Hello,

We sell pool equipment online. We want a corded, tracked robot that brushes and vacuums the floor and walls of private pools up to 9 x 4 m and 3 m deep. The owner drops it in, presses start and has a clean pool within 3 hours. We plan on 40,000 a year at the lower end of the middle price range, so cost counts in every choice.

It runs from our existing poolside box, which gives 30 V DC and at most 100 W and has the only button. Allow at least 15 m of cable. The water is 15 to 35 °C, chlorinated or salted, and the sun is strong. Live parts must be IP68 at 3 m. Drain covers stand up to 6 mm proud. A 12 mm test finger must not reach any fast-moving part.

It should hold 2 litres of leaves and sand, up to 30 N when wet, and keep back sand of 0.2 mm. Nobody should have to turn the machine over to empty it. People lift it out still full of water, which puts 150 N on the grip, and they haul it in by the cable with 120 N.

Without its cable it must stay within 410 x 320 x 340 mm and 6.5 kg, so that it ships as an ordinary parcel. Expect the carton to be dropped from 80 cm. A returned machine costs us far more than a spare part, so owners must be able to change the cable, tracks and brush with one cross-head screwdriver.

Our maker is a plastics moulder. He has no two-material moulding, and he assembles by hand at benches.

Regards

---

**What the pool asks**

A 9 x 4 m floor is 36 m². Walls 3 m deep all round, the worst case, add 26 x 3 = 78 m². At 0.26 m/s behind a 170 mm inlet, one pass over 114 m² takes 114 / (0.26 x 0.17) = 2,600 s. Three hours allow about four passes, so an unguided path with timed turns is affordable.

At 3 m the water presses with 0.3 bar. The box sets the power: 100 W for pumping, driving and brushing together. On the wall the tracks must carry the machine's weight in water, so I trim that to about 4 N with foam and the air in the dry block. This is an estimate for the tank to confirm.

**The main choices**

| Question | Taken | Weighed against | Why it loses |
|---|---|---|---|
| Traction | one gear motor, left rear | one for each track | a second motor, shaft seal and driver, at a price where cost counts |
| Brush drive | on the front axle | its own motor | a third driven shaft to seal |
| Jet | up and back, about 48° | straight up | 6 N x 0.35 friction = 2.1 N of grip, under the 4 N weight |
| | | level, to the rear | nothing but suction presses the tracks to the wall |
| Filter | basket lifted out at the top | bag under the floor | the machine must be turned over |

**One pump cleans and climbs**

A three-bladed propeller of 47.6 mm runs in an upright 49 mm tube. Its motor gives 0.17 N m at 2,850 rpm, or 0.17 x 298 = 51 W. I expect about 10 m³/h and 6 N of thrust; both need a test.

At 48° the thrust splits into 4.5 N on to the wall and 4 N up it. With friction of 0.35 the tracks add 1.6 N, so 5.6 N stands against 4 N of weight.

Nine vanes above the propeller leave room for a round bar of 10.8 mm at most. The inlet slots below it are about 7 mm high. Both stop the 12 mm finger.

**One motor drives both tracks**

The gear motor turns the left rear wheel. The left track turns the front axle, and the axle carries the drive through the brush to the right track. The rear wheel has 25 grooves at 12.8 mm, so 49 rpm gives 320 mm x 49 / 60 = 0.26 m/s.

The rated 1.27 N m at a 50.9 mm pitch radius pulls 25 N. A current limit holds the peak to 2.3 N m, or 45 N. Even dry on the deck, 54 N x 0.7 = 38 N makes the tracks slip first.

Each belt is moulded 0.8 % short: 0.008 x 28 MPa x 112 mm² = 25 N in each run. The slack run of a new belt therefore stays taut up to 50 N of pull. TPU relaxes, so the tension left in use has to be measured; if the teeth then jump, the belt must be moulded shorter or get a tensioner. The two runs load each wheel bush with 50 N, or 50 / (16 x 17) = 0.18 MPa on average.

Steering is the price of one motor. The floats put the weight in water over the left track. With the pump on, jet and suction press both tracks down and it runs straight. With the pump off, only the left track grips: 1.4 N at a friction of 0.35, or 2 N at 0.5, acts 125 mm from the middle and swings the machine round. The controller times these turns.

**Water path**

Water enters a 170 x 30 mm slot behind the brush. It climbs a duct leaning 15°, lifts a rubber flap and drops into the basket. About 450 cm² of 0.1 mm mesh lets it into the tub, where the pump draws. A soft slit blade behind the slot keeps the suction under the floor and bends over drain covers.

The basket hangs from a clear lid, so the owner sees when it is full. Folding up the handle frees the lid, and both lift out together.

**One dry block**

Both motors and the board hang in one housing, so no lead crosses to its cover. A 2.5 mm O-ring in a 2 mm groove is squeezed by a fifth. Every block is tested at 0.5 bar before it goes in: 0.05 MPa x 159 x 109 mm = 870 N, or 62 N on each of 14 screws.

Twin-lip seals close the shafts, one for traction and two in series for the pump. The two motor plugs differ in pitch and can't be swapped.

At 80 % duty the motors draw (2.9 + 0.6) x 0.8 = 2.8 A, or 84 W. With traction at its 1 A limit it is 94 W. The cable is 16.5 m of 2 x 1.0 mm²; it drops 0.57 ohm x 2.8 A = 1.6 V, which takes about 5 % off the motors' voltage.

**Hands, hauling and the parcel**

The carrying bar is part of the top shell's nose. If the rear towers act as the pivot, the front pair of shell screws takes 150 x 239 / 203 = 177 N, or 88 N each. That is 0.8 MPa over the thread.

The cable is gripped between ribs that bite 0.5 mm into it from each side, to keep the pull off its plug. The rubber tracks and the brush are outermost at the ends, the tracks and the wheel faces at the sides. The outlet cap is the highest point and comes off with two screws.

**Materials and processes**

At 40,000 a year nearly every plastic piece earns an injection mould.

| Pieces | Material | Process and what it asks |
|---|---|---|
| Chassis, brush core, front wheels, cable clamp | PP-GF30 | moulded; slides for the chassis walls |
| Motor housing, cover, rear wheels | PBT-GF30 | moulded; a slide for the seal seat |
| Tub, top shell, handle, outlet cap, side plates | ASA, for the sun | moulded; main walls 2.2 to 2.5 mm |
| Lid | clear PC | polished mould |
| Basket frame, duct | PP | moulded along their lean |
| Pump tube; propeller | ABS; PA6-GF30 | moulded; blades don't overlap |
| Bushes, hub retainer, catch | acetal | moulded; drafted bush bores |
| Brush, blade; tracks | TPE; TPU | moulded, each in one material |
| Flaps | EPDM | pressed |
| Floats | foam | steamed in a mould |
| Mesh | polyester fabric | die-cut, welded in the frame |
| Brush axle | 316 | sawn hexagon bar, turned ends |
| Latch bolt; springs | 316; 304 | cold-headed; coiled |

The brush is a sleeve stretched over a rigid core, because the maker can't mould two materials together. Motors, seals, connectors and screws are bought. One 3.5 x 13 screw serves 47 of the 52 places.

**Assembly and service**

The dry block is closed and tested, then screwed into the chassis. Brush, axle, wheels and tracks follow, then side plates, tub, duct, propeller, float, top shell, pump tube and cap. Lid, basket and handle come next, and the cable last.

The cable needs two clamp screws and its screw ring. A track needs the two screws of its side plate. For the brush, the right plate and track come off and the left front wheel's screw comes out; then the axle draws out to the right. That screw needs fresh thread lock, so the spare brush comes with a new screw, already coated.

**Check against the brief**

Two changes named below aren't in the model yet: it lacks the EPDM seals at the duct's mouth and the basket's rim, and springs of 316.

- Size: met, 365 x 290 x 305 mm of 410 x 320 x 340. Mass: met, 5.5 kg of 6.5.
- Pool within 3 hours: to be tested. The pass time fits, but coverage depends on the turns.
- Walls and steering: to be tested in a tank. On slippery tile it may veer when backing, and it rights itself slowly because its centre of buoyancy is only a little above its centre of mass. If so, the pump's duty in reverse and the foam's place must change.
- Brushing: to be tested; the fins run only about a tenth faster than the ground, so they scrub gently. If that cleans too little, the brush must be geared up.
- Supply: not shown. At 80 % duty it takes 94 W of 100 W with the pump at its rating and traction at its limit, but the propeller's load is untested. The controller must throttle the pump before the box trips at 3.3 A. Cable: met, 16.5 m of at least 15.
- IP68 at 3 m: to be tested on every block. Life of seals and plastics in chlorine, salt and sun, and the motors' heat in water of 35 °C: to be tested. The 304 springs would pit in salted water and must become 316.
- Drain covers: met on a flat floor, with 3 mm to spare on new tracks. The lowest rigid edges, the brush cheeks, clear the floor by 9 mm, which lets the track lugs wear by 9 - 6 = 3 mm; at 7 mm they could wear by only 1 mm. On a crest, or once the lugs have worn by more than 3 mm, the cheeks may touch. The track must be changed before that, when its wear pegs come level at 1.7 mm. Whether the track is still guided well beside cheeks this small, and with lugs that worn, is to be tested.
- Test finger: met, 10.8 mm from above and about 7 mm from the side.
- Debris: not shown. The basket holds about 2.2 litres to the rim, but less than half of that lies below the flap, so how full it gets in use is to be tested; under 2 litres, it must grow. The 30 N load on hinge and catch: to be tested.
- Sand of 0.2 mm: missed at the joints. The mesh holds it, but 0.3 mm gaps at the duct's mouth and the basket's rim let some past. Before release a pressed EPDM seal must close each of the two joints; how it is held, and what its squeeze adds to the load on catch and lid hooks, has to be worked out.
- Emptying without turning over: met.
- Lifting at 150 N: the front shell screws' threads hold, at 0.8 MPa against about 25 MPa of shear strength for ASA; their bosses, the bar and the joint between tub and chassis are to be tested. Hauling at 120 N: to be tested for slip in the clamp.
- Carton drop: to be tested.
- One screwdriver: met for cable, tracks and brush.
- Single-material moulds and bench assembly: met. Cost: not costed, which must be done before release.

design.py (build123d, millimetres) builds the pieces and their assembly, and ends with product, the parts list, where each made piece names the folder of its shop programs. Its other words: bodies: what moves as one, the first standing still; joins: how the copies of a body hold; joints: a tree, each at 0 in the pose drawn; after: joints that move first; holds_by: the pair that keeps a setting, or hand, or load; stops: copies that meet at the end of a range; couples: gears, screws, belts and cables; followers: pushed along until they touch; rolls: how it runs on the floor; springs: their two ends; cables: drawn only; order: each copy with the way it comes from, and how far; show: about six seconds of the product at work; comes_out: pulls right out; along: threaded on before the wire is fixed; carries: the load of its use; yearly: how many are made in a year; spec: the ratings, loads, sizes and flows of such a product; drives: what moves each axis. Part 1 of 3:

FILE: design.py
"""Corded, tracked pool cleaning robot with one pump motor and one traction motor.

Millimetres. The brush end looks toward -y, the axles run along x, +x is the robot's left.
Side outlines are (y, z), front outlines (x, z), plans (x, y); a third number rounds that corner.
"""

import math
from functools import cache
from itertools import accumulate

from build123d import *


WALL = 2.5  # of the body mouldings
DRAFT, LEAST_DRAFT = 1.0, 0.55
SEAM, REVEAL, SHUT = 0.6, 1, 0.1  # a seam shows this wide and deep; the lip behind it shuts out the water
SIDES = (1, -1)
DRAWN_TOP = 290  # prisms that the deck trims reach up to here

# Thread-forming screw 3.5 x 13, A4 stainless
SCREW_D, SCREW_L, SCREW_HEAD, SCREW_HEAD_H = 3.5, 13, 6.6, 2.9
PILOT, CLEAR, BOSS = 2.8, 4.0, 7.4
PIN_D, PIN_L = 3, 16  # grooved pins: ISO 8742 for handle and catch, ISO 8741 for the basket
PIN_FREE, PIN_TIGHT = 3.25, 2.97

# Axles and tracks
FRONT_Y, FRONT_Z = -128, 52
REAR_Y, REAR_Z = 128, 56
AXLES = [(FRONT_Y, FRONT_Z), (REAR_Y, REAR_Z)]
TRACK_X, TRACK_W = 125, 40
BELT, LUG_H, LUGS, LUG_FLANK = 2.8, 3.7, 40, 20
FRONT_R, REAR_R = FRONT_Z - BELT - LUG_H, REAR_Z - BELT - LUG_H  # inside the track
TRACK_SHORT = 1.6  # as it is moulded, each of its ends lies so far short of its wheel
TRACK_PITCH, FRONT_GROOVES, REAR_GROOVES, TRACK_TEETH = 12.8, 23, 25, 64  # the pitch holds in the middle of the stretched belt
FRONT_RIM, REAR_RIM = (grooves * TRACK_PITCH / math.tau - BELT / 2 for grooves in (FRONT_GROOVES, REAR_GROOVES))
LUG_EDGE = [(-22, 8.6), (-11, 8.4), (0, 6.3), (10, 2.9), (22, 2.1)]  # plan of a forked lug: its outer edge, and the crotch
LUG_CROTCH = [(-12, 3.7), (-4, 2.6), (-0.5, 0), (-4, -2.6), (-12, -3.7)]
TOOTH_W, TOOTH_TIP, TOOTH_H, TOOTH_L, TOOTH_PLAY = 4.6, 3, 2.4, 22, 0.4
WEAR_PEG, WEAR_PEG_X, WEAR_PEG_EVERY = (2, 2), 12, 8
TRACK_FRONT, TRACK_REAR = (FRONT_Y + TRACK_SHORT, FRONT_Z), (REAR_Y - TRACK_SHORT, REAR_Z)  # the centres of its ends
RISE = math.degrees(math.asin((REAR_Z - FRONT_Z) / math.dist(TRACK_FRONT, TRACK_REAR)))

# Wheels, measured along x from the middle of the robot
RIM_IN, RIM_OUT, WHEEL_FACE = 106, 144, 145
POCKETS, POCKET_DEPTH = 20, 5
FRONT_NOSE, FRONT_FLOOR, FRONT_SEAT = 90, 104, 107  # a hub's inner end, the floor of its socket, the seat of its washer
REAR_NOSE, REAR_SEAT, SHAFT_END = 83, 94.6, 95.4  # the shaft ends beyond the seat, so that the driven wheel floats on it
JOURNAL, JOURNAL_TAPER, HUB_NOSE, END_PLAY, LEAD_IN = 15.75, 0.01, 13.2, 0.6, 0.6
BUSH_BORE, BUSH_OD, BUSH_L, BUSH_FLANGE, BUSH_X = 16, 18, 17, 24, 126
AXLE_AF, AXLE_TIP, AXLE_CHAMFER, AXLE_TAP, TAP_DRILL = 8, 6, 1.4, 13, 3.3
SHAFT_D, SHAFT_SQUARE, SQUARE_PLAY, SHAFT_RAMP = 8, 6, 0.2, 2.7  # the ramp leads a seal's lip up to the full diameter
RETAINER_BACK, RETAINER_END, RETAINER_D, RETAINER_FLANGE = 80.7, 104, 16.8, 22
WASHER_T, LARGE_WASHER = 0.8, (12, 1)  # ISO 7089 and ISO 7093, M4
PRESS = 0.1  # seats of bushes and seal, under their outside

# Side plates
PLATE_FACE, PLATE_BACK, PLATE_LOW, PLATE_WALL, PLATE_WELL = 142.6, 121, 10, 2.2, 7.4
PLATE = [(-104, 95.3, 0.6), (-104, 60), (-99, PLATE_LOW, 0.6), (91, PLATE_LOW, 0.6), (91, 101.4, 0.6)]
SCALLOP_R, SCALLOP_DEPTH, SCALLOP_Y, SCALLOP_LEAN = 560, 4, -5, 8.5

# Brush
BRUSH_L, BRUSH_R, MAT_R, CORE_R = 179, 52.7, 32.5, 30  # the floor bends each fin by 0.7
CORE_RIBS, CORE_KEY_H, CORE_LAND, CORE_WALL = 4, 1.2, 3, (3.6, 1.7)  # its wall in the middle and at the ends
CORE_HUB, CORE_RIB, CORE_FILLET = 15.6, 2.7, 1.3
FIN_ROWS, FIN_T, FIN_PHASE, SLIT = 18, 2.2, -20 - RISE, 5.5
CORE_LIP, MAT_GRIP = 2.5, 0.2  # the lip at each end of the core; the sleeve's bore lies so far under the core's face
WIDE_SLITS, NARROW_SLITS = (-53, 0, 53), (-66, -39.6, -13.2, 13.2, 39.6, 66)

# Skin: x, y and z of its widest line, and how fast it leans in above that and tucks in below
NOSE = [(0, -172.3, 177, 0.0029, 0.0002), (30, -170.8, 177, 0.0028, 0.0002), (58, -167.8, 179, 0.0028, 0.0001), (90, -163.5, 184, 0.0029, 0),
        (130, -157.5, 186, 0.0029, 0)]
CORNER = [(72, -183, 186, 0.0049, 0), (102, -153.5, 186, 0.0048, 0), (128, -122, 186, 0.0047, 0)]  # the facet between nose and flank
# The flank also has the height and the depth of its shoulder, and the depth of the crease under it
FLANK = [
    (106.5, -180, 186, 0.0003, 0.0004, 215, 0, 0),
    (110.5, -150, 186, 0.0003, 0.0007, 216, 0, 0),
    (113.2, -125, 187, 0.0003, 0.0012, 218, 0.5, 0),
    (116.5, -95, 190, 0.0003, 0.0026, 221, 2, 0),
    (121, -50, 194, 0.0002, 0.0034, 226, 5, 0.3),
    (122.5, 0, 200, 0.0002, 0.0033, 232, 7, 2),
    (120.5, 50, 210, 0.0003, 0.0027, 241, 7, 2),
    (115, 90, 225, 0.0012, 0.0016, 252, 3, 5),
    (108.7, 121, 239, 0.0030, 0.0007, 260, 0.5, 12),
    (99, 144, 239, 0.0048, 0.0002, 262, 0, 14),
    (80, 157, 239, 0.0060, 0.0001, 262, 0, 5),
    (50, 162, 239, 0.0060, 0.0001, 262, 0, 0),
]
SKIN_LOW, SKIN_HIGH, SKIN_LEVELS, SKIN_DRAFT, CREASE_Z = 92, 292, 20, 0.035, 166
SHOULDER_RISE, SHOULDER_HOLLOW = 3, 0.65  # it is so much higher than deep, and hollow by this share

# Deck: y, height of the valley's middle, x and height of the crest of the rails
DECK = [(-180, 205, 77, 230), (-145, 233, 79, 247), (-110, 249.5, 81, 260), (-75, 259.5, 82, 269), (-40, 266, 82, 276), (-5, 270.5, 82, 280),
        (30, 273.3, 81, 282.6), (65, 274.5, 79.5, 284), (100, 274.3, 76, 284), (135, 272.5, 70, 282.3), (170, 269, 62, 278)]
VALLEY_SLOPE, VALLEY_CROWN = 15, 1.8
RAIL = [(22, -5.8), (62, -33)]  # its arc, outward and down from the crest

# Seams
NOSE_SEAM_Z, ARCH_SEAM_Z, LEG_Z, TAIL_SEAM_Z = 187, 177, 117, 239
SIDE_SEAM = [(-130, NOSE_SEAM_Z), (-60, 193), (20, 203), (70, 216), (100, 230), (122, TAIL_SEAM_Z)]
LEG_SEAM = [(-143, LEG_Z, 5), (-135.5, NOSE_SEAM_Z + 8)]
RIM_Y, RIM_Z, RIM_SLOPE = -120, 234, 0.165  # the lid's seam is level ahead of RIM_Y and rises behind
BAND_AT, BAND_TURN, BAND_LEAN = (96.7, -139.8, RIM_Z), 48, 12  # the flat band that chamfers each front corner of the lid
BEVEL_AT, BEVEL_SLOPE = (91, -141, 244.5), 35  # the bevel over that band
TROUGH = [(56, 217), (82, 240)]
TROUGH_EDGE = [(57.4, -126), (77.4, -159), (50, -159), (50, -126)]  # here the lid ends in a blunt edge
LID_PLAN = [(135, -195), (135, 95), (80, 88), (49, 80), (49, 29, 26)]
LID_PLAY, LID_LIP = 0.45, 2  # the lip under the lid's rear edge stands on the shell, and keeps the pump from drawing water there

# Hand holes in the nose, recess in the tail
ARCH = [(78, 100), (55.5, 171)]
ARCH_BACK = [(-106.6, 80), (-127.7, 205)]
BAR_CENTRE_Y, BAR_R, BAR_TOP = 164, 320, 202
FACET_AT, FACET_WAY = (61, -165, 200), (1, 0.346, -0.5)
SCOOP_BACK, HANDLE_FRONT = ((-126.3, 170), (-125.3, 228, 4), (-111, 241), (-110, 290)), ((-112.4, 170), (-110, 290))
TUB_RECESS, SHELL_RECESS = [(95, 62, 111), (250, 58.4, 133.6)], [(225, 57.6, 133), (290, 64, 128)]  # z, half width, y of its wall

# Tub
HOOD_TOP, HOOD_END = [(-176, 105.5), (-163, 107), (-150, 112.5), (-135, 117), (-118, 117.8)], -104
DUCT_FLOOR_Z, TAIL_FLOOR_Z = 116, 109
TUB_FLOOR = [(-46, DUCT_FLOOR_Z), (-41, 100), (35, 100), (42, TAIL_FLOOR_Z), (131, TAIL_FLOOR_Z), (139, 148), (163, 174)]
SUMP_Z, SUMP_HALF, SUMP = 45, 79.5, [(-46, 123), (-28, 45, 14), (28, 45, 14), (38, 123)]
TOWERS = [(92, -124, 227.5), (93, -62, 237), (72, 79, 260)]  # x, y, z where tub and top shell meet
TUNNELS = [(90, -122.5, 8.2), (91.5, -63, 7.6), (68.5, 79, 9.5)]  # x, y and radius at their feet
CREASE_LINE = [(-10, 158), (17, 160.2), (45, 165), (17, 162.4)]
ARCH_DENT, NOTCH = (62.5, -141, 5.3, 4.5, 162), (-102.5, -66, 13.5, 9, 153)  # x, y, radius at foot and top, z of the top; only the right flank has a notch
WHEEL_ARCH = [(-146, 110), (-124, 120), (-100, 128), (-76, 131), (-48, 127), (-15, 118), (30, 102)]  # the flank's lower edge behind the front wheel
WHEEL_ARCH_X, WHEEL_ARCH_SLOPE = 100, 30  # there it has that outline; its roof falls toward the middle
STEP = [(45, 98), (92, 131, 2), (170, 131), (170, 98)]  # the rebate in the flank, over the rear wheel
STEP_AT, STEP_LEAN = (87, 95, 131), (1, 0.06, -0.3)
WELL_D = 9
TUB_SCREWS = [(62, -98, DUCT_FLOOR_Z), (62, 2, SUMP_Z)]
DRAIN_PLUG_X, DRAIN_HALF, PLUG_HOLE = 25, (50, 21), 3.2
DRAIN_SLOTS, DRAIN_SLOT = [(x, y) for x in (-30, 0, 30) for y in (-10, 10)], (24, 8)
FLOAT_FRONT, FLOAT_INNER = [(41, 100), (73, 270)], [(41.6, 100), (32.7, 270)]  # water passes ahead of the float and beside it
FLOAT_TOP, FLOAT_BACK, FLOAT_PLAY, FLOAT_SLOT = 264.5, 127, 0.4, (16, 216)
FLOAT_FOOT, FLOAT_LEG, SIDE_FLOAT = 193, 37, (146, 26, 17)
TUNNEL_TOP, TUNNEL_VENT = 12.5, 2.5

# Chassis
CHEEK_IN, CHEEK_OUT, CHEEK_R = 96.5, 100, 43  # the cheeks clear the floor by 9
FLOOR_Z, HOOD_R, BAY_Y = 18, 59, 30
INLET_HALF, INLET_Y, FUNNEL_Z = 85, (-58, -28), 46
FENDER = [(119, 108.5), (135, 107.5), (150, 101), (163, 87), (171, 68), (173, 50)]
HOOD_LIP = [(CHEEK_OUT, -146), (93, -159.5), (78, -165.3), (50, -169), (20, -170.7)]
HOOD_RIBS = (-42, 0, 42)
WALL_TOP = [(HOOD_END, DUCT_FLOOR_Z), (-84, 111), (-62, 104), (-35, 100.5), (10, 101), (50, 106), (76, 114), (102, 117.5), (120, 111.5)]
GUIDE_X, GUIDE_HALF, GUIDE_Z, RIB_T = 104.3, 70, (20, 92), 2.2
PADS, PAD_L = [(-133, 94, 110), (72, 97, 113)], 32  # y of its front, z of its foot and its top
STRUTS = (-20, 0, 20)  # ribs from bearing to bearing, over and under the line of the axles
PLATE_SCREWS, PLATE_SEAT_X = [(-56, 55.5), (56, 55.5)], 122
BLADE_Y, BLADE_SCREW_Y, BLADE_SCREWS, BLADE_T = 6, 18, (-53, 0, 53), 2.5
BLADE_HALF, BLADE_TABS, BLADE_SPIGOT = 95, 12, 6
GUSSETS, GUSSET_R, GUSSET_X, FLOOR_DRAIN, HOOD_VENT = 6, 41.5, 120, (80, -8), (88, -121)

# Duct, basket, lid
DUCT_LEAN, DUCT_Y, DUCT_HALF, DUCT_DEPTH, DUCT_WALL, DUCT_SCREW_X = 15, -47.5, 52, 22, 2, 62
SHELF_Z, BASKET_WALL, MESH_T, BASKET_LEAN = 173, 2, 0.3, 10
BASKET = [(-17, 60), (22, 60), (63, 266), (-112, 222), (-102.3, SHELF_Z), (-57, SHELF_Z)]
BASKET_HALF = (74.5, 83)  # at its bottom and at its top
BAY_WALL, BAY_PLAN = [(24.4, 72), (-1, 250)], [(49, -1), (55, 63)]  # the bay between its two rear lobes, for catch and pump
REAR_MESH = [(47.5, 7), (45.5, 158), (-45.5, 158), (-47.5, 7)]  # across and up its wall
FRONT_MESH = [(70, 7), (74, 112), (-74, 112), (-70, 7)]
SIDE_MESH = [(-14.5, 65), (18.5, 65), (48.5, 215), (-105.5, 215), (-97.5, 178.5), (-54, 178.5)]
MESH_LAP, MESH_CORNER = 3.5, 2
OPENING = [(85.5, -122, 4), (85.5, 66.5, 4), (53, 66.5, 2), (49, 25.5, 5)]
HINGE_Y, HINGE_Z, HINGE_X, EAR_T = -117, 215, 48, 4
CATCH_Y, CATCH_Z, CATCH_HALF, LEDGE_Z, CATCH_ARM = 8, 251, 4.5, 232, 10.5
SPRING_PEG, LID_PEG_Z, CATCH_SWING, BASKET_SWING = 3.2, 266, 22, 134
CATCH_HORN, HORN_T, HORN_STOP_Z = 12, 3, 258
BLEED_AT, BLEED_D, SEAM_NOTCH, SEAM_NOTCH_Z = (86, -69), 3, (86, 89, 4, 7), 278  # the notch: x, y, width and length, and its floor
LID_VENT, SHELL_VENT = (78.8, 52), (75.5, 100)  # at the highest places over the basket and under the tail
PIVOT_Y, PIVOT_Z, ARM_IN, ARM_OUT, HOOK_X = -23.5, 265, 98, 107, (103, 106.5)
HANDLE_T, HANDLE_BACK, HANDLE_SWING, GRIP_PITCH = 8, -81.5, 99, 6
HANDLE = [(82, HANDLE_BACK), (93, -80, 8), (ARM_IN - 1, -52), (ARM_IN, PIVOT_Y + 4), (ARM_OUT, PIVOT_Y + 4), (ARM_OUT, -60), (105, -107, 12),
          (93, -119, 20), (79, -121), (63, -113)]
FINGER_SCOOP = [(-135, 226.5), (-96, 233, 14), (HANDLE_BACK + 0.4, 243, 5), (HANDLE_BACK + 0.7, 262), (-135, 262)]
LIP_Y, LIP_RIBS, LIP_RIB = -125.5, 15, (3.4, 7)  # the ribs' width and height
FINGER_NOTCH = [(44, 236), (38, 245.5, 3)]
HOOK = [(-4, 4), (-4, -3), (-3, -23, 3), (8.7, -22.6, 1.5), (8.7, -17.2, 1), (4.9, -17.7, 0.6), (4, -3), (4, 4)]  # from the pivot
HOOK_SLOT, HOOK_GRIP = (-25.5, 5.5), 3.2  # the hook bears almost under its pivot, so that the lid can't push the handle open
LATCH_Z, LATCH_D, LATCH_STEM, LATCH_END = 253, 5, 2.8, -62
LATCH_NOSE, LATCH_TIP, LATCH_CONE, KEEPER_HOLE, LATCH_FLOAT = HANDLE_BACK - 1.3, 0.6, 1.6, 4.4, 0.4
LATCH_HEAD, LATCH_CLIP, LATCH_L = 7.8, LATCH_END + LATCH_FLOAT - LATCH_NOSE, 23.5
CLIP_GROOVE = (2.3, 0.65)  # DIN 6799
CATCH_SPRING, LATCH_SPRING = (5, 0.6, 17.5), (4.6, 0.6, 11)  # outside, wire, fitted length
PLUG_Y, PLUG_X, FLAP_Y = -98, 35, (-2.2, 31.5)  # plugs of the inlet flap, ahead of the duct's rim, and its edges from them

# Motor block
JOINT_Z, BLOCK_TOP, BLOCK_WALL, COVER_WALL = 33, 90.5, 3.5, 4.2
COVER_FACE = JOINT_Z - COVER_WALL
BLOCK_HALF, BLOCK_Y = 70, (50, 150)  # inside
FLANGE = [(95.5, 33, 12), (95.5, 169, 12)]
GROOVE, GROOVE_W, GROOVE_DEPTH, CORD = [(79.5, 46, 9), (79.5, 155.5, 9)], 3.4, 2, 2.5
COVER_SCREWS = [(x, y) for x in (-70, -23.5, 23.5, 70) for y in (38.5, 163.5)] + [(x, y) for x in (-90, 90) for y in (57, 101, 147)]
BLOCK_SCREWS, MOUNT_Z = [(87, 79), (47, 162)], 47
COLLAR_BORE, COLLAR_WALL, COLLAR_H, COLLAR_SLOT = 7.7, 1.6, 3, 1.2  # round the top of a boss of the block, 7.55
BAYS, BAY_PITCH, BAY_RIB, BAY_FOOT, COVER_LIP = 5, 30.5, 3, 20, 2.5  # under the cover, and its spigot
SEAL_SMALL, SEAL_LARGE = (8, 14, 4), (8, 22, 7)  # DIN 3760 lip seals
SEAL_X, SEAL_LEAD = (BLOCK_HALF + 3, BLOCK_HALF + 10), (0.8, 20)  # seat of the large one; depth and angle of the lead-in to each seat
GEARBOX_X, GEARBOX_R, GEARBOX_L, GEAR_CAN, GEAR_CAN_L, GEAR_CAN_Y = 46, 20, 57, 36, 57, 122
GEAR_EARS, GEAR_EAR_Z, SHAFT_COLLAR = [(60, 84), (40, 84)], 62, 11
COVER_RIB_X, COVER_RIB_Y = (-47, 0, 47), (79, 124)
INLET_AT, INLET_HOLE, INLET_THREAD, INLET_NUT, INLET_H, INLET_PITCH = (-19, 139), 12.2, 11, (18, 5), 20, 4  # the cable's connector, M12 x 1.5
RING_D, RING_THREAD, RING_Z, CABLE_PLUG_Z, CABLE_D = 20, 16, (11, 29), 62, 6.5  # its plug, measured from the block's top
GRIP_AT, GRIP_SCREW_X, GRIP_RIBS, GRIP_BITE, CLAMP = (-36, 141, 257), 10, (-9, 0, 9), 0.5, (29, 22, 3.5)
DESICCANT_AT, LEAD_Z = (46, 76), 48
BOARD, BOARD_AT, BOARD_Z, BOARD_HOLES = (42, 86, 1.6), (-46, 98), 75.5, [(16, -24), (-16, -24), (16, 28), (-16, 28)]
BOARD_SCREWS = [(BOARD_AT[0] + x, BOARD_AT[1] + y) for x, y in BOARD_HOLES]
BOARD_CORNER, SOCKETS = 2, [(1, 37), (-9, -36), (9, -36)]  # supply, pump and traction plugs on the board
VH, XH = (3.96, 1.14, 1.7, 16.5), (2.5, 0.64, 1, 9.8)  # JST series: pitch, pin, its hole, and height when mated
SERIES = [VH, VH, XH]  # the two motors' plugs can't be swapped

# Pump
PUMP_Y, TOWER_STEP, TOWER_TOP = 80, 145, 155
PUMP_CAN, PUMP_FOOT, NECK_D, NECK_TOP, PUMP_STEP, PUMP_END = 42, 44, 20, 165, 168, 183
NECK_NUT = (24, 4)
PUMP_SHAFT, PUMP_FLAT, ROTOR_D, ROTOR_Z = 6, 5.5, 29.6, (56, 140)
TUBE_OD, TUBE_BORE, VANES, VANE_Z = 55, 49, 9, (213, 264)
BLADES, BLADE_SWEEP, BLADE_PITCH, PROP_Z, PROP_D, PROP_HUB = 3, 100, 58, 201, 47.6, 13
PROP_TOP, PROP_SEAT = VANE_Z[0] - 1.3, PUMP_END + 2.5
TUBE_SLOTS, TUBE_SLOT_H = [156 + 8.4 * k for k in range(4)], 6.5
SEAT_Z, CAP_PLAN, CAP_SCREW = 273.5, [(38.5, 41, 22), (38.5, 123, 22)], (17, 116.5)
BEZEL_W, MOUTH, CAP_SCREW_WELL = 7.5, [(79, 306), (95, 296), (108, 280)], 7.6
THROAT = [(20.6, 83.4, 10), (22.4, 109.6, 5)]  # it leaves the mouth a blunt lip
# Dome of the outlet, from its skirt up: z, half width, y of its front and of its back, how square it is, and how it narrows to the back
SKIRT = [(273, 52, 27, 137, 3.6, 0), (275.5, 42, 37, 126, 3.6, 0), (277, 37, 43, 118, 3.6, 0.02), (279, 34, 47.5, 114, 3.6, 0.04)]
DOME = [(282.5, 32, 50.5, 111, 3.6, 0.06), (288, 29.7, 54.5, 108, 3.5, 0.08), (294.5, 26.3, 60, 104, 3.3, 0.08), (300, 22.2, 65.5, 98, 3, 0.06),
        (303.3, 16.5, 70.5, 91, 2.6, 0.04), (304.8, 9.3, 75, 85, 2.3, 0), (305.3, 2, 79, 81, 2, 0)]


# ---------------------------------------------------------------- drawing aids

def mirrored(half):
    """A whole outline from its +x half."""
    return [*half, *((-p[0], *p[1:]) for p in reversed(half))]


def shifted(points, u, v):
    return [(p[0] + u, p[1] + v, *p[2:]) for p in points]


def corners(points):
    return [q for p in points for q in (p if isinstance(p, list) else [p])]


def outline(points):
    """A closed wire through corners, rounded where they give a radius; a list among them is a smooth run."""
    flat, pieces, k = corners(points), [], 0
    for p in points:
        if isinstance(p, list):
            pieces.append(Edge.make_spline([Vector(*q) for q in p]))
        elif len(p) == 3:
            at = Vector(*p[:2])
            a, b = ((Vector(*flat[i % len(flat)][:2]) - at).normalized() for i in (k - 1, k + 1))
            half = math.radians(a.get_angle(b)) / 2
            reach = p[2] / math.tan(half)
            pieces.append(Edge.make_three_point_arc(at + a * reach, at + (a + b).normalized() * (p[2] / math.sin(half) - p[2]), at + b * reach))
        else:
            pieces.append(Vector(*p))
        k += len(p) if isinstance(p, list) else 1
    edges = []
    for this, following in zip(pieces, pieces[1:] + pieces[:1]):
        end = this if isinstance(this, Vector) else this @ 1
        start = following if isinstance(following, Vector) else following @ 0
        edges += [this] * isinstance(this, Edge) + ([Edge.make_line(end, start)] if (end - start).length > 1e-6 else [])
    return Wire(edges)


def inset(points, by):
    """The outline moved inward."""
    flat = [Vector(*p[:2]) for p in corners(points)]
    sense = math.copysign(1, sum(a.cross(b).Z for a, b in zip(flat, flat[1:] + flat[:1])))
    moved = []
    for k, p in enumerate(corners(points)):
        a, b = (flat[k] - flat[k - 1]).normalized(), (flat[(k + 1) % len(flat)] - flat[k]).normalized()
        at = flat[k] + Vector(-a.Y - b.Y, a.X + b.X) * (sense * by / (1 + a.dot(b)))
        moved.append((at.X, at.Y, *(max(r - by * math.copysign(1, a.cross(b).Z * sense), 0.4) for r in p[2:])))
    moved = iter(moved)
    return [[next(moved) for _ in p] if isinstance(p, list) else next(moved) for p in points]


def prism(points, plane, start, end, draft=0):
    """The outline, drawn at start along the plane's normal and run on to end; draft narrows it toward end."""
    if draft:
        return stacked([(start, points), (end, inset(points, abs(end - start) * math.tan(math.radians(draft))))], plane=plane)
    with BuildPart() as feature:
        with BuildSketch(plane.offset(start)):
            make_face(outline(points).edges())
        extrude(amount=end - start, dir=plane.z_dir)
    return feature.solid()


def across(points, x0=-150, x1=150, draft=0):
    return prism(points, Plane.YZ, x0, x1, draft)


def along(points, y0, y1, draft=0):
    return prism(points, Plane.XZ, -y0, -y1, draft)


def upright(points, z0, z1, draft=0):
    return prism(points, Plane.XY, z0, z1, draft)


def stacked(levels, ruled=True, plane=Plane.XY):
    """A loft through (height, outline) levels."""
    return Solid.make_loft([plane.offset(z) * outline(points) for z, points in levels], ruled=ruled)


def block(x0, x1, y0, y1, z0, z1):
    return Solid.make_box(abs(x1 - x0), abs(y1 - y0), abs(z1 - z0), Plane((min(x0, x1), min(y0, y1), min(z0, z1))))


def rectangle(x0, x1, y0, y1, *radius):
    return [(x0, y0, *radius), (x1, y0, *radius), (x1, y1, *radius), (x0, y1, *radius)]


def centred(x, y, wide, long, *radius):
    return rectangle(x - wide / 2, x + wide / 2, y - long / 2, y + long / 2, *radius)


def polar(r, degrees):
    return r * math.cos(math.radians(degrees)), r * math.sin(math.radians(degrees))


def hexagon(af):
    return [polar(af / math.sqrt(3), 60 * k) for k in range(6)]


def turned(profile, x=0, y=0):
    """A (radius, z) outline revolved about an upright axis."""
    with BuildPart() as feature:
        with BuildSketch(Plane.XZ):
            make_face(outline(profile).edges())
        revolve(axis=Axis.Z)
    return Pos(x, y) * feature.solid()


def rod(start, end, d, draft=0):
    """A round bar, d across at its start; draft narrows it toward its end."""
    way = Vector(end) - Vector(start)
    plane = Plane(start, z_dir=way)
    if not draft:
        return Solid.make_cylinder(d / 2, way.length, plane)
    return Solid.make_cone(d / 2, d / 2 - way.length * math.tan(math.radians(draft)), way.length, plane)


def post(x, y, z0, z1, d, draft=0):
    return rod((x, y, z0), (x, y, z1), d, draft)


def pilot(mouth, end):
    """The moulded hole for a thread-forming screw."""
    return rod(mouth, end, PILOT, LEAST_DRAFT)


def lead_in(mouth, way, d, depth=LEAD_IN, angle=30):
    """The chamfer in the mouth of a bore that runs that way."""
    at, way = Vector(mouth), Vector(way)
    return rod(at - way * depth, at + way * 2 * depth, d + 4 * depth * math.tan(math.radians(angle)), angle)


def ring_of(shape, count, start=0):
    return [Rot(0, 0, start + 360 * k / count) * shape for k in range(count)]


def pair(shape):
    """The shape and its twin on the other side of the robot."""
    return [shape, shape.mirror(Plane.YZ)]


def both(points):
    return [(side * p[0], *p[1:]) for p in points for side in SIDES]


def ease(u):
    u = min(max(u, 0), 1)
    return u * u * (3 - 2 * u)


def rim_z(y):
    return RIM_Z + RIM_SLOPE * max(y - RIM_Y, 0)


def duct_y(z):
    return DUCT_Y - (z - FUNNEL_Z) * math.tan(math.radians(DUCT_LEAN))


# ---------------------------------------------------------------- the skin; t is the depth below its outer face

def skin_point(stations, k, z, t, up=0):
    """The skin at station k and height z; up is the share of the way over the shoulder."""
    x, y, wide, lean, tuck, _, shoulder, crease = (*stations[k], 0, 0, 0)[:8]
    before, at, after = (Vector(*stations[min(max(i, 0), len(stations) - 1)][:2]) for i in (k - 1, k, k + 1))
    way = sum((step / max(step.length, 1) for step in (at - before, after - at)), Vector())
    h = z - wide
    bend = lean if h > 0 else tuck
    depth = SKIN_DRAFT * abs(h) + bend * h * h + shoulder * up * (1 + SHOULDER_HOLLOW * (1 - up)) + crease * ease((CREASE_Z - z) / (12 + 3.5 * crease))
    return Vector(x, y, z) + Vector(-way.Y, way.X).normalized() * (depth + t * math.hypot(1, 2 * bend * h))


def skin_line(stations, heights, t, up=0):
    """A curve along the skin, at each station's height."""
    run = [0, *accumulate(math.dist(a[:2], b[:2]) for a, b in zip(stations, stations[1:]))]
    return Edge.make_spline([skin_point(stations, k, z, t, up) for k, z in enumerate(heights)], parameters=run)


def level(k, wide, top, knee):
    """The height of level k between the skin's foot and top; level knee lies on the widest line."""
    n = SKIN_LEVELS
    return SKIN_LOW * (k - knee) * (k - n) / (knee * n) + wide * k * (k - n) / (knee * (knee - n)) + top * k * (k - knee) / (n * (n - knee))


def flanks(t):
    """Both flanks and the tail, lofted in three bands: up to the shoulder, over it, and above it."""
    def section(heights, up):
        left = skin_line(FLANK, heights, t, up)
        right = left.mirror(Plane.YZ)
        return Wire([left, Edge.make_line(left @ 1, right @ 1), right, Edge.make_line(right @ 0, left @ 0)])

    feet = [row[5] - 0.3 * t for row in FLANK]
    heads = [foot + row[6] + SHOULDER_RISE for foot, row in zip(feet, FLANK)]
    blend = lambda low, high, u: [a + (b - a) * u for a, b in zip(low, high)]
    belly = [section([level(k, row[2], foot, 15) for row, foot in zip(FLANK, feet)], 0) for k in range(SKIN_LEVELS + 1)]
    shoulder = [section(blend(feet, heads, k / 2), k / 2) for k in range(3)]
    band = [section(blend(heads, [SKIN_HIGH] * len(FLANK), k / 3), 1) for k in range(4)]
    faces = [face for sections in (belly, shoulder, band) for face in Shell.make_loft(sections).faces()]
    return Solid(Shell([Face(belly[0]), *faces, Face(band[-1])])).fix()


def ahead_of(stations, t):
    """What lies ahead of the nose, or of a corner."""
    sections = []
    for k in range(SKIN_LEVELS + 1):
        line = skin_line(stations, [level(k, row[2], SKIN_HIGH + 2, 9) - 1 for row in stations], t)
        far = [Vector(end.X, -210, end.Z) for end in (line @ 1, line @ 0)]
        sections.append(Wire([line, *Wire.make_polygon([line @ 1, *far, line @ 0], close=False).edges()]))
    return Solid.make_loft(sections)


@cache
def hull(t):
    """The flanks, cut off by the nose."""
    return flanks(t) - ahead_of([(-x, *row) for x, *row in NOSE[:0:-1]] + NOSE, t)


def corner_band(t):
    return Pos(*BAND_AT) * Rot(0, 0, BAND_TURN) * Rot(-BAND_LEAN, 0, 0) * block(-60, 60, -60, t, -40, 60)


@cache
def skin(t, banded):
    """Each corner of the hull is cut off by a facet; on the lid, by a band."""
    with BuildPart() as body:
        add(hull(t))
        for corner in pair(corner_band(t) if banded else ahead_of(CORNER, t)):
            add(corner, mode=Mode.SUBTRACT)
    return body.part


@cache
def deck(t):
    """All that lies under the top: a crowned valley between two rails."""
    sections = []
    for y, valley, x, crest in DECK:
        drop = t * (1.15 if y < -120 else 1.03)
        at = lambda u, z: Vector(u, y, z - drop)
        half = [(x - VALLEY_SLOPE + 0.25 * t, valley - VALLEY_CROWN), (x + 0.1 * t, crest), *shifted(RAIL, x, crest)]
        foot, top, flank, edge = ([at(side * u, z) for side in SIDES] for u, z in half)
        low = [Vector(p.X, y, 150) for p in edge]
        edges = [Edge.make_three_point_arc(foot[1], at(0, valley), foot[0]), Edge.make_line(foot[0], top[0]),
                 Edge.make_three_point_arc(top[0], flank[0], edge[0])]
        edges += [Edge.make_line(edge[0], low[0]), Edge.make_line(*low), Edge.make_line(low[1], edge[1])]
        edges += [Edge.make_three_point_arc(edge[1], flank[1], top[1]), Edge.make_line(top[1], foot[1])]
        sections.append(Wire(edges))
    return Solid.make_loft(sections)


def arch_half(z):
    (x0, z0), (x1, z1) = ARCH
    return x0 + (x1 - x0) * (z - z0) / (z1 - z0)


def arch(t, top, y0=-190, y1=-100):
    """The trapezoid of the arch in the nose, up to that height."""
    return along(mirrored([(arch_half(90) + 1.05 * t, 90), (arch_half(top) + 1.05 * t, top)]), y0, y1)


def grip_bar(t, top):
    """The carrying bar across the nose: its upper half, or its lower half."""
    if top:
        profile = [(BAR_R - 0.3, 170), (BAR_R + 0.6, BAR_TOP, 5), (BAR_R + 12, BAR_TOP, 4), (BAR_R + 30, BAR_TOP - 13), (BAR_R + 30, 170)]
    else:
        profile = [(BAR_R - 0.4, 205), (BAR_R + 0.4, ARCH[1][1], 6), (BAR_R + 30, ARCH[1][1]), (BAR_R + 30, 205)]
    return Pos(0, BAR_CENTRE_Y) * Rot(0, 0, -110) * Solid.revolve(Face(Plane.XZ * outline(inset(profile, t))), 40, Axis.Z)


@cache
def scoop(t, back=SCOOP_BACK):
    """The hand pocket behind the carrying bar."""
    (x, y, z), way = FACET_AT, Vector(FACET_WAY)
    facet = lambda v, w: x + t * way.length - way.Y * (v - y) - way.Z * (w - z)
    low, throat = NOSE_SEAM_Z - (SHUT / 2 if t else 2), arch_half(NOSE_SEAM_Z) + t
    with BuildPart() as pocket:
        add(stacked([(w, mirrored([(facet(-190, w), -190), (facet(-100, w), -100)])) for w in (low, 290)]))
        add(upright(rectangle(-throat, throat, -188, -102), low, 230, -2))
        add(across(inset([*back, (-200, 290), (-200, 170)], -t)), mode=Mode.INTERSECT)
        add(grip_bar(t, True), mode=Mode.SUBTRACT)
    return pocket.part


def tail_recess(t, levels):
    return stacked([(z, mirrored([(half + t, y - t, 10 + t), (half + t + 3, 190)])) for z, half, y in levels])


@cache
def above_rim(drop):
    """All that lies over the seam of the lid, lowered by drop."""
    with BuildPart() as room:
        add(across([(-200, RIM_Z - drop), (RIM_Y, RIM_Z - drop), (140, rim_z(140) - drop), (140, 310), (-200, 310)]))
        add(along(inset(mirrored(TROUGH), -drop), -199, RIM_Y + 2 + drop))
    return room.part


def under_seam(rise):
    """All that lies under the seam between tub and top shell, raised by rise."""
    line = [(y, z + rise) for y, z in SIDE_SEAM]
    return across([(-200, 20), (-200, line[0][1]), line, (200, line[-1][1]), (200, 20)])


@cache
def legs(grow):
    """Where the top shell reaches down the nose on each side of the arch."""
    with BuildPart() as room:
        add(across(inset([(-195, LEG_Z), *LEG_SEAM, (-195, LEG_SEAM[1][1])], -grow), -140, 140))
        add(arch(WALL + 0.6 - grow, ARCH_SEAM_Z - grow, -199), mode=Mode.SUBTRACT)
    return room.part


@cache
def upper_body(t, banded=False):
    """The body from which top shell and lid are cut."""
    with BuildPart() as body:
        add(skin(t, banded))
        add(deck(t).fuse(block(-135, 135, -179, 169, 80, 160)), mode=Mode.INTERSECT)
        add(scoop(t), mode=Mode.SUBTRACT)
    return body.part


@cache
def shell_body(t):
    with BuildPart() as body:
        add(upper_body(t))
        add(upright(inset(mirrored(CAP_PLAN), t - BEZEL_W), 262, SEAT_Z + 1.9 if not t else SEAT_Z - t, DRAFT))
        add(upright(inset(mirrored(CAP_PLAN), -0.55 - 2.4 * t), SEAT_Z - t, 290, -DRAFT), mode=Mode.SUBTRACT)
        add(tail_recess(t, SHELL_RECESS), mode=Mode.SUBTRACT)
        add(above_rim(0.3 + t) & upright(inset(mirrored(LID_PLAN), -t), 205, 300, -0.8), mode=Mode.SUBTRACT)
    return body.part


def shell_wells(t):
    """The screw wells of the top shell, t outward from their bores."""
    return [post(x, y, z + WALL - 1.25 * t, rim_z(y) + 2, WELL_D + 2 * t, -DRAFT) for x, y, z in both(TOWERS)]


def cable_cradle():
    """In the tail's recess: three notched shelves, which run into its side wall, and two bosses for the clamp."""
    x, y, z = GRIP_AT
    wall = SHELL_RECESS[1][2] - 2
    shelves = [along(rectangle(-70, x + GRIP_SCREW_X + 1, z + rise - 0.9, z + rise + 0.9), y, wall, -DRAFT) for rise in GRIP_RIBS]
    with BuildPart() as cradle:
        add(shelves)
        for u in (x - GRIP_SCREW_X, x + GRIP_SCREW_X):
            add(along(rectangle(u - 0.8, u + 0.8, z + GRIP_RIBS[0], z + GRIP_RIBS[-1]), y, wall, -DRAFT))
            add(rod((u, y, z), (u, wall, z), BOSS, -DRAFT))
        add(tail_recess(1, SHELL_RECESS), mode=Mode.INTERSECT)
        add(post(x, y, z - 15, z + 15, CABLE_D - 2 * GRIP_BITE), mode=Mode.SUBTRACT)
    return cradle.part


def make_top_shell():
    """The upper moulding: nose with carrying bar, the seat of the lid, and the bezel of the outlet."""
    with BuildPart() as shell:
        add(shell_body(0))
        add(under_seam(0) - legs(0), mode=Mode.SUBTRACT)
        add(shell_body(WALL), mode=Mode.SUBTRACT)
        # screw wells, the opening for the basket, slots for the handle's hooks
        add([well - above_rim(1.5) for well in shell_wells(2)])
        add(upright(mirrored(OPENING), 205, 270), mode=Mode.SUBTRACT)
        add(shell_wells(0), mode=Mode.SUBTRACT)
        add([post(x, y, z - 1, z + 4, CLEAR) for x, y, z in both(TOWERS)], mode=Mode.SUBTRACT)
        add(pair(block(HOOK_X[0] - 0.6, HOOK_X[1] + 0.6, PIVOT_Y + HOOK_SLOT[0], PIVOT_Y + HOOK_SLOT[1], 242, 258)), mode=Mode.SUBTRACT)
        # the sleeve through which the pump tube lifts out, and bosses for the outlet cap
        under = SEAT_Z - WALL
        add(post(0, PUMP_Y, under + 1, under - 4, TUBE_OD + 4.4, DRAFT))
        add([post(x, y, under + 1, under - 10, BOSS, DRAFT) for x, y in both([CAP_SCREW])])
        add(post(0, PUMP_Y, SEAT_Z + 1, under - 5, TUBE_OD + 0.5, -LEAST_DRAFT), mode=Mode.SUBTRACT)
        add([pilot((x, y, SEAT_Z + 0.5), (x, y, under - 8.7)) for x, y in both([CAP_SCREW])], mode=Mode.SUBTRACT)
        x, y, z = GRIP_AT
        add(cable_cradle())
        add([pilot((x + side * GRIP_SCREW_X, y + 0.5, z), (x + side * GRIP_SCREW_X, y - 10.3, z)) for side in SIDES], mode=Mode.SUBTRACT)
        add([post(x, y, 275, 290, BLEED_D) for x, y in both([SHELL_VENT])], mode=Mode.SUBTRACT)
    return shell.part


def make_cable_clamp():
    """A saddle over the cable, which runs along y."""
    wide, long, thick = CLAMP
    along_cable = lambda y0, y1, d: rod((0, y0, 0), (0, y1, 0), d)
    with BuildPart() as clamp:
        add([block(-wide, wide, -long, long, 0, thick), along_cable(-long, long, CABLE_D + 7)])
        add(upright(centred(0, 0, wide, long, 3), 0, 10, DRAFT), mode=Mode.INTERSECT)
        ribs = [along_cable(y - 0.9, y + 0.9, 2 * CABLE_D) for y in GRIP_RIBS]
        add([along_cable(-long, long, CABLE_D + 1) - ribs, along_cable(-long, long, CABLE_D - 2 * GRIP_BITE)], mode=Mode.SUBTRACT)
        add([post(side * GRIP_SCREW_X, 0, -1, thick + 1, CLEAR) for side in SIDES], mode=Mode.SUBTRACT)
    return clamp.part


def dent(sizes, t):
    x, y, foot, r, top = sizes
    return turned([(0, 90), (foot + t, 90), (r + t, top + t, 0.85 * r + t), (0, top + t)], x, y)


def arch_dents(t):
    return pair(dent(ARCH_DENT, t))


def wheel_arches(t):
    """Under each flank, behind the front wheel."""
    way = Vector(1, 0, math.tan(math.radians(WHEEL_ARCH_SLOPE)))
    edge = inset([WHEEL_ARCH, (WHEEL_ARCH[-1][0], 80), (WHEEL_ARCH[0][0], 80)], -t * way.length)
    return pair(Pos(way * -40) * Solid.extrude(Face(Plane.YZ.offset(WHEEL_ARCH_X) * outline(edge)), way * 60))


def steps(t):
    """At the foot of each flank, over the rear wheel."""
    return pair(across(inset(STEP, -t), 60, 130).split(Plane(STEP_AT, z_dir=STEP_LEAN).offset(-t)))


@cache
def tub_body(t):
    floor = [[(y, z + 0.3) for y, z in HOOD_TOP] + [(HOOD_END, DUCT_FLOOR_Z)], *TUB_FLOOR, (175, 280), (-185, 280), (-185, HOOD_TOP[0][1])]
    with BuildPart() as body:
        add(skin(t, False))
        add(across(inset(floor, t)), mode=Mode.INTERSECT)
        add([*wheel_arches(t), *steps(t)], mode=Mode.SUBTRACT)
        add(across(inset(SUMP, t)) & upright(rectangle(t - SUMP_HALF, SUMP_HALF - t, -60, 60, 10), SUMP_Z - 1, 125, -2))
        recess = arch(t, 200) & across(inset([(-200, 80), *ARCH_BACK, (-200, 205)], -t))
        add(recess - grip_bar(t, False), mode=Mode.SUBTRACT)
        add([*arch_dents(t), dent(NOTCH, t)], mode=Mode.SUBTRACT)
        add(tail_recess(t, TUB_RECESS), mode=Mode.SUBTRACT)
    return body.part


def tunnels(t):
    """Hollow towers that carry the top shell, cored from below."""
    circle = lambda x, y, z, r: Wire.make_circle(r + t, Plane((x, y, z), x_dir=(-x, 0, 0), z_dir=(0, 0, 1)))
    return [Solid.make_loft([circle(u, v, 90, r), circle(x, y, z - TUNNEL_TOP + t, 4.2)], ruled=True)
            for (x, y, z), (u, v, r) in zip(both(TOWERS), both(TUNNELS))]


def tunnel_vents(grow=0):
    """A notch in the top of each tunnel, which lets its air out."""
    notch = lambda x, y, z: upright(inset(rectangle(x - 8, x - 4, y - TUNNEL_VENT / 2, y + TUNNEL_VENT / 2), -grow), z - TUNNEL_VENT, z + 3, -DRAFT)
    return [twin for x, y, z in TOWERS for twin in pair(notch(x, y, z - TUNNEL_TOP))]


def crease_lines():
    """The narrow groove in the crease of each flank."""
    (y0, z0), low, (y1, z1), high = CREASE_LINE
    return pair(across([(y0, z0 - 0.5), low, (y1, z1 - 0.5), (y1, z1 + 0.5), high, (y0, z0 + 0.5)], 100, 140))


def tub_room(gap):
    """What the top shell leaves to the tub, less a gap."""
    beside_arch = legs(gap) - arch(WALL + 0.2, 200, -160) - arch_dents(WALL + 0.3)
    return under_seam(-gap) + [post(x, y, 170, z, 22) for x, y, z in both(TOWERS)] - beside_arch


def make_tub():
    """The lower moulding: flanks, the arch in the nose, and the sump in which the basket hangs. The pump draws from inside it."""
    with BuildPart() as tub:
        add(tub_body(0))
        add(tub_room(SHUT), mode=Mode.INTERSECT)
        add((block(-130, 130, -190, 190, 100, 285) - tub_room(SEAM) + crease_lines()) - tub_body(REVEAL), mode=Mode.SUBTRACT)
        add(tub_body(WALL) - tunnels(2), mode=Mode.SUBTRACT)
        add([post(x, y, z, z - 11.5, BOSS, -DRAFT) for x, y, z in both(TOWERS)])
        add([*tunnels(0), *tunnel_vents(), *(pilot((x, y, z + 0.5), (x, y, z - 11.2)) for x, y, z in both(TOWERS))], mode=Mode.SUBTRACT)
        # openings and bosses for duct, pump tower and drain
        y = duct_y(DUCT_FLOOR_Z + 1)
        add([post(x, y, DUCT_FLOOR_Z + 1, DUCT_FLOOR_Z - 10.3, BOSS, DRAFT) for x in (DUCT_SCREW_X, -DUCT_SCREW_X)])
        add([
            upright(rectangle(-DUCT_HALF - 2.6, DUCT_HALF + 2.6, y - 14.2, y + 14.2, 5), DUCT_FLOOR_Z - 1, DUCT_FLOOR_Z + 4),
            post(0, PUMP_Y, TAIL_FLOOR_Z - 1, TAIL_FLOOR_Z + 4, 53.6),
            *(pilot((x, y, DUCT_FLOOR_Z + 3), (x, y, DUCT_FLOOR_Z - 8.6)) for x in (DUCT_SCREW_X, -DUCT_SCREW_X)),
            *(post(x, v, z - 1, z + 4, CLEAR) for x, v, z in both(TUB_SCREWS)),
            *(post(x, 0, SUMP_Z - 1, SUMP_Z + 4, PLUG_HOLE) for x in (DRAIN_PLUG_X, -DRAIN_PLUG_X)),
            *(upright(centred(*at, *DRAIN_SLOT, 3), SUMP_Z - 1, SUMP_Z + 4) for at in DRAIN_SLOTS),
        ], mode=Mode.SUBTRACT)
    return tub.part


def handle_plan(grow, back=0, ahead=0):
    """The handle seen from above; back lengthens its arms, ahead widens its bar."""
    half = [(p[0], p[1] + back * (p[1] > PIVOT_Y) - ahead * (p[1] < -100), *p[2:]) for p in HANDLE]
    return inset(mirrored(half), -grow)


def finger_scoop(t):
    return across(inset(FINGER_SCOOP, -t)) & along(inset(mirrored([(33, 220), (47, 256)]), -t), -150, -60)


def corner_bevels(t):
    return pair(Pos(*BEVEL_AT) * Rot(0, 0, BAND_TURN) * Rot(BEVEL_SLOPE, 0, 0) * block(-45, 50, -15, 45, -t, 20))


def lip_rib(x):
    """One of the ribs along the lid's front lip."""
    foot = TROUGH[0][1]
    return turned([(0, foot), (LIP_RIB[0] / 2, foot), (LIP_RIB[0] / 2 - 0.3, foot + LIP_RIB[1], 1), (0, foot + LIP_RIB[1])], x, LIP_Y)


@cache
def lid_body(t):
    with BuildPart() as body:
        add(upper_body(t, True))
        add(corner_bevels(t), mode=Mode.SUBTRACT)
        add(upright(handle_plan(0.4 + t / 2, 5, HOOK_GRIP), 225, DRAWN_TOP, -LEAST_DRAFT) - deck(HANDLE_T + t), mode=Mode.SUBTRACT)
        add(finger_scoop(t), mode=Mode.SUBTRACT)
    return body.part

def lid_room(drop):
    """Over the seam, and round the finger scoop, which dips below it."""
    return above_rim(drop) + block(-50, 50, RIM_Y, HANDLE_BACK + 5, 220 - drop, 250)


def lid_plan(t):
    """All that lies within the lid's rear edge, t inward from it."""
    return upright(inset(mirrored(LID_PLAN), t - LID_PLAY), 205, 300, LEAST_DRAFT)


def basket_rim(t):
    """The plan of the basket's mouth."""
    front, rear = ((basket_half(z), y, 4) for y, z in (BASKET[3], BASKET[2]))
    return inset(mirrored([front, rear, (*BAY_PLAN[1], 3), (*BAY_PLAN[0], 1)]), t)


def over_basket(gap):
    (y0, z0), (y1, z1) = BASKET[3], BASKET[2]
    slope = (z1 - z0) / (y1 - y0)
    return across([(y0 - 30, z0 - 30 * slope + gap), (y1 + 40, z1 + 40 * slope + gap), (y1 + 40, 300), (y0 - 30, 300)])


def latch_bore():
    at = lambda y: (0, y, LATCH_Z)
    return [rod(at(HANDLE_BACK - 1), at(LATCH_END - 2), LATCH_D + 0.6, LEAST_DRAFT), rod(at(LATCH_END - 3), at(LATCH_END + 1), LATCH_STEM + 0.3)]


def lid_fittings():
    """Under the lid: a skirt on the basket's rim, lugs for basket, catch and handle, the latch's barrel, the catch's peg and stops."""
    skirt = (upright(basket_rim(0.2), 215, 285, -LEAST_DRAFT) - upright(basket_rim(1.4), 215, 285, LEAST_DRAFT)) & over_basket(0.3)
    eye = [(-4, -4, 3.9), (4, -4, 3.9)]
    hinge_lug = across(shifted([*eye, (4.1, 8), (6, 8.5), (6, 30), (-4.5, 30)], HINGE_Y, HINGE_Z))
    hinge_lug &= upright(rectangle(HINGE_X + 0.6, HINGE_X + 3, -130, -100), 205, 250, -LEAST_DRAFT)
    catch_lug = across(shifted([*eye, (5, 29), (-5, 29)], CATCH_Y, CATCH_Z))
    catch_lug &= upright(rectangle(CATCH_HALF + 0.5, CATCH_HALF + 3, 0, 30), 245, 285, -LEAST_DRAFT)
    pivot_lug = upright(rectangle(ARM_IN - 3.4, ARM_IN - 0.7, PIVOT_Y - 4.5, PIVOT_Y + 4.5), PIVOT_Z - 4, 278, -LEAST_DRAFT)
    barrel = along(shifted(mirrored([(4.3, -4.3, 4), (4.5, 22)]), 0, LATCH_Z), HANDLE_BACK + 2, LATCH_END)
    peg = post(0, CATCH_Y + CATCH_ARM, LID_PEG_Z, 280, SPRING_PEG, -0.5)  # short, so that the spring has room to bend
    horn_stop = upright(rectangle(-CATCH_HALF - 1.5, CATCH_HALF + 1.5, CATCH_Y + 1.6, CATCH_Y + 3.6), HORN_STOP_Z, 280, -LEAST_DRAFT)
    horn_open = CATCH_Y - polar(CATCH_HORN, 90 - CATCH_SWING)[0] - polar(HORN_T / 2, CATCH_SWING)[0]
    open_stop = upright(rectangle(-1, 1, BAY_PLAN[0][1] - 0.5, horn_open - 0.05), HORN_STOP_Z, 280, -LEAST_DRAFT)
    return skirt.fuse(*pair(hinge_lug), *pair(catch_lug), *pair(pivot_lug), barrel, peg, horn_stop, open_stop)


def make_lid():
    """The clear window, which carries basket and handle."""
    with BuildPart() as lid:
        add(lid_body(0))
        add(lid_room(0) & lid_plan(0), mode=Mode.INTERSECT)
        add([lid_body(WALL) & lid_plan(LID_LIP), *pair(upright(TROUGH_EDGE, 215, 240, -DRAFT))], mode=Mode.SUBTRACT)
        add(lid_fittings() & lid_body(WALL / 2))
        # ribs along the front lip; then the slots for the hooks, the bores, and holes that let the air out as it sinks
        add([lip_rib(GRIP_PITCH * (k - LIP_RIBS // 2)) for k in range(LIP_RIBS)])
        add([
            *pair(block(ARM_IN - 0.4, ARM_OUT + 0.4, PIVOT_Y + HOOK_SLOT[0], PIVOT_Y + 9.6, 252.5, 273)),
            *pair(rod((ARM_IN - 4, PIVOT_Y, PIVOT_Z), (120, PIVOT_Y, PIVOT_Z), PIN_FREE)),
            *pair(rod((HINGE_X, HINGE_Y, HINGE_Z), (HINGE_X + 5, HINGE_Y, HINGE_Z), PIN_FREE)),
            rod((-10, CATCH_Y, CATCH_Z), (10, CATCH_Y, CATCH_Z), PIN_FREE),
            *latch_bore(),
            *(post(x, y, 260, 290, BLEED_D) for x, y in both([BLEED_AT, LID_VENT])),
            *pair(upright(centred(*SEAM_NOTCH, 1), SEAM_NOTCH_Z, 290, -DRAFT)),
        ], mode=Mode.SUBTRACT)
    return lid.part


def eye_pocket(grow):
    plan = inset(rectangle(ARM_IN + 2.3, HOOK_X[0] - 0.2, PIVOT_Y - 9, PIVOT_Y + 2.2), -grow)
    return upright(plan, PIVOT_Z - 6, PIVOT_Z + 12, LEAST_DRAFT) & deck(WALL - 0.2 - grow)


def make_handle():
    """Lies flush in the lid; as it folds down, the hook at each pivot goes under the top shell."""
    pivot = lambda x0, x1, d: rod((x0, PIVOT_Y, PIVOT_Z), (x1, PIVOT_Y, PIVOT_Z), d)
    with BuildPart() as handle:
        add(upright(handle_plan(0.35), 225, DRAWN_TOP, LEAST_DRAFT) & deck(0))
        add(scoop(0.3, HANDLE_FRONT), mode=Mode.SUBTRACT)
        add(deck(HANDLE_T - 0.1), mode=Mode.SUBTRACT)
        add((upright(handle_plan(-1.85, -7), 225, DRAWN_TOP, LEAST_DRAFT) & deck(WALL)) - scoop(WALL, HANDLE_FRONT), mode=Mode.SUBTRACT)
        # the ribbed grip
        add(along(mirrored(FINGER_NOTCH), -120, -100), mode=Mode.SUBTRACT)
        add([upright(rectangle(x - 0.7, x + 0.7, -109.5, -96), 244.3, 256, -1) & deck(1) for x in range(-33, 34, GRIP_PITCH)])
        # the keeper of the latch, hooks and cored pivot eyes
        add(upright(rectangle(-6, 6, HANDLE_BACK - 2.3, HANDLE_BACK - 0.1), LATCH_Z - 4.5, LATCH_Z + 3.5))
        add(pair(across(shifted(HOOK, PIVOT_Y, PIVOT_Z)) & upright(rectangle(*HOOK_X, -60, 20), PIVOT_Z + 4, 235, LEAST_DRAFT)))
        add(pair(pivot(ARM_IN, ARM_OUT, 8)))
        add(pair(block(ARM_IN - 2, ARM_OUT + 2, PIVOT_Y, PIVOT_Y + 6, PIVOT_Z, 283) - pivot(90, 115, 18)), mode=Mode.SUBTRACT)
        add(pair(eye_pocket(0)), mode=Mode.SUBTRACT)
        add([*pair(pivot(90, 115, PIN_TIGHT)), rod((0, HANDLE_BACK - 3, LATCH_Z), (0, HANDLE_BACK + 1, LATCH_Z), KEEPER_HOLE)], mode=Mode.SUBTRACT)
    return handle.part


def dome_ring(z, half, front, back, square, narrow):
    full = lambda u: math.copysign(abs(u) ** (2 / square), u)
    turns = [(full(u), full(v)) for u, v in (polar(1, 90 + 15 * k) for k in range(24))]
    points = [Vector(half * u * (1 - narrow * v), (front + back + (back - front) * v) / 2, z) for u, v in turns]
    return Wire([Edge.make_spline(points, periodic=True)])


@cache
def dome(t):
    """The dome flares into its skirt; the room under it widens less toward its foot."""
    if not t:
        return Solid.make_loft([dome_ring(*row) for row in SKIRT + DOME])
    z, half, front, back, *form = DOME[0]
    rows = [(SEAT_Z - 1, half + 5, front - 6.5, back + 4, *form), *DOME[:-1]]
    leans = [math.radians(80 * (k / (len(rows) - 1)) ** 2 + 10) for k in range(len(rows))]
    return Solid.make_loft([dome_ring(z - t * math.sin(a), half - t * math.cos(a), front + 1.15 * t * math.cos(a), back - t * math.cos(a), *form)
                            for (z, half, front, back, *form), a in zip(rows, leans)])


def outlet_mouth():
    return across([MOUTH, (125, MOUTH[-1][1]), (125, 310), (MOUTH[0][0], 310)], -50, 50)


def outlet_throat():
    return upright(mirrored(THROAT), SEAT_Z - 0.5, 308, 3 * DRAFT)


def make_outlet_cap():
    """Turns the jet up and to the rear; two ribs hold the pump tube down."""
    with BuildPart() as cap:
        add(dome(0))
        add(upright(mirrored(CAP_PLAN), SEAT_Z, 310, DRAFT), mode=Mode.INTERSECT)
        add([dome(WALL), outlet_mouth(), outlet_throat()], mode=Mode.SUBTRACT)
        add([rib & dome(WALL / 2) for rib in pair(upright(rectangle(TUBE_BORE / 2 + 0.8, 40, PUMP_Y - 0.7, PUMP_Y + 0.7), SEAT_Z, 300, -LEAST_DRAFT))])
        add([post(x, y, SEAT_Z + WALL, SEAT_Z + 10, CAP_SCREW_WELL, -2 * DRAFT) for x, y in both([CAP_SCREW])], mode=Mode.SUBTRACT)
        add([post(x, y, SEAT_Z - 1, SEAT_Z + 3, CLEAR) for x, y in both([CAP_SCREW])], mode=Mode.SUBTRACT)
    return cap.part


# ---------------------------------------------------------------- chassis and running gear

def chassis_lines():
    """Side outlines of the rooms over and under hood, floor and fender."""
    y, z, r = FRONT_Y, FRONT_Z, HOOD_R
    arc = lambda radius: shifted([polar(radius, a) for a in (66, 50, 35, 20, 4)], y, z)
    floor, top = FLOOR_Z + WALL, HOOD_TOP
    over = [(-200, top[0][1]), top, (-112, 111.5, 6), arc(r + WALL), (y + r + WALL + 0.8, floor, 2), (BAY_Y - WALL - 0.3, floor, 1),
            (BAY_Y - WALL, 34), (BAY_Y + 1, 34), (BAY_Y + 2.2, MOUNT_Z + 1),
            (FENDER[0][0] - 4.1, MOUNT_Z + 1), (FENDER[0][0] - 0.3, 106), FENDER, (200, FENDER[-1][1]), (200, 150), (-200, 150)]
    fender = inset([(119, 50), FENDER], WALL)[1]
    under = [(-200, top[0][1] - 3), [(-176, top[0][1] - 3), (-163, 103.8), (-149.3, 109.9), (-134.7, 114.5), (-119, 115.2)], (-113.2, 109.2, 4),
             arc(r), (y + r + 0.5, FLOOR_Z, 2), (BAY_Y, FLOOR_Z, 2), (BAY_Y + 0.15, 34.5), (BAY_Y + 1.2, MOUNT_Z + 2),
             (FENDER[0][0] - 6, MOUNT_Z + 2), (FENDER[0][0] - 2, 106.1), [(FENDER[0][0] + 3, 106), *fender[1:-1], (170.5, 50)], (170.8, 49),
             (200, 49), (200, -20), (-200, -20)]
    return over, under


@cache
def chassis_rooms():
    over, under = chassis_lines()
    return (across(over) & along(mirrored([(CHEEK_IN - 0.3, FLOOR_Z), (CHEEK_IN + 1, 150)]), -201, 201),
            across(under) & along(mirrored([(CHEEK_IN + 1, -20), (CHEEK_IN - 0.35, 120)]), -201, 201))


def funnel(t):
    """The inlet, which narrows from the slot in the floor to the duct."""
    mouth = rectangle(-INLET_HALF, INLET_HALF, *INLET_Y, 4)
    throat = rectangle(-DUCT_HALF, DUCT_HALF, DUCT_Y - 9.5, DUCT_Y + 11.3, 3)
    return stacked([(FLOOR_Z - 0.5 + 0.6 * t, inset(mouth, -1.2 * t)), (FLOOR_Z + 5 + 0.6 * t, inset(mouth, 0.3 - 1.2 * t)),
                    (FUNNEL_Z - 3 + 0.6 * t, inset(throat, -0.2 - t)), (FUNNEL_Z + (0 if t else 0.5), inset(throat, -t))])


def mount_wells(t):
    x, y = BLOCK_SCREWS[1]
    return [post(side * x, y, MOUNT_Z + WALL - t, 110, WELL_D + 1.6 * t, -0.6) for side in SIDES]


def wall_outline():
    cheek = shifted([polar(CHEEK_R, a) for a in (116, 135, 157, 180, 203, 225, 247, 270, 290, 310)], FRONT_Y, FRONT_Z)
    return [(-176, HOOD_TOP[0][1] - 3), HOOD_TOP, WALL_TOP, FENDER[1:], (171, FLOOR_Z, 12), (FRONT_Y + 33, FLOOR_Z), cheek[::-1], (-144, 98, 4),
            (-152, HOOD_TOP[0][1] - 3.2)]
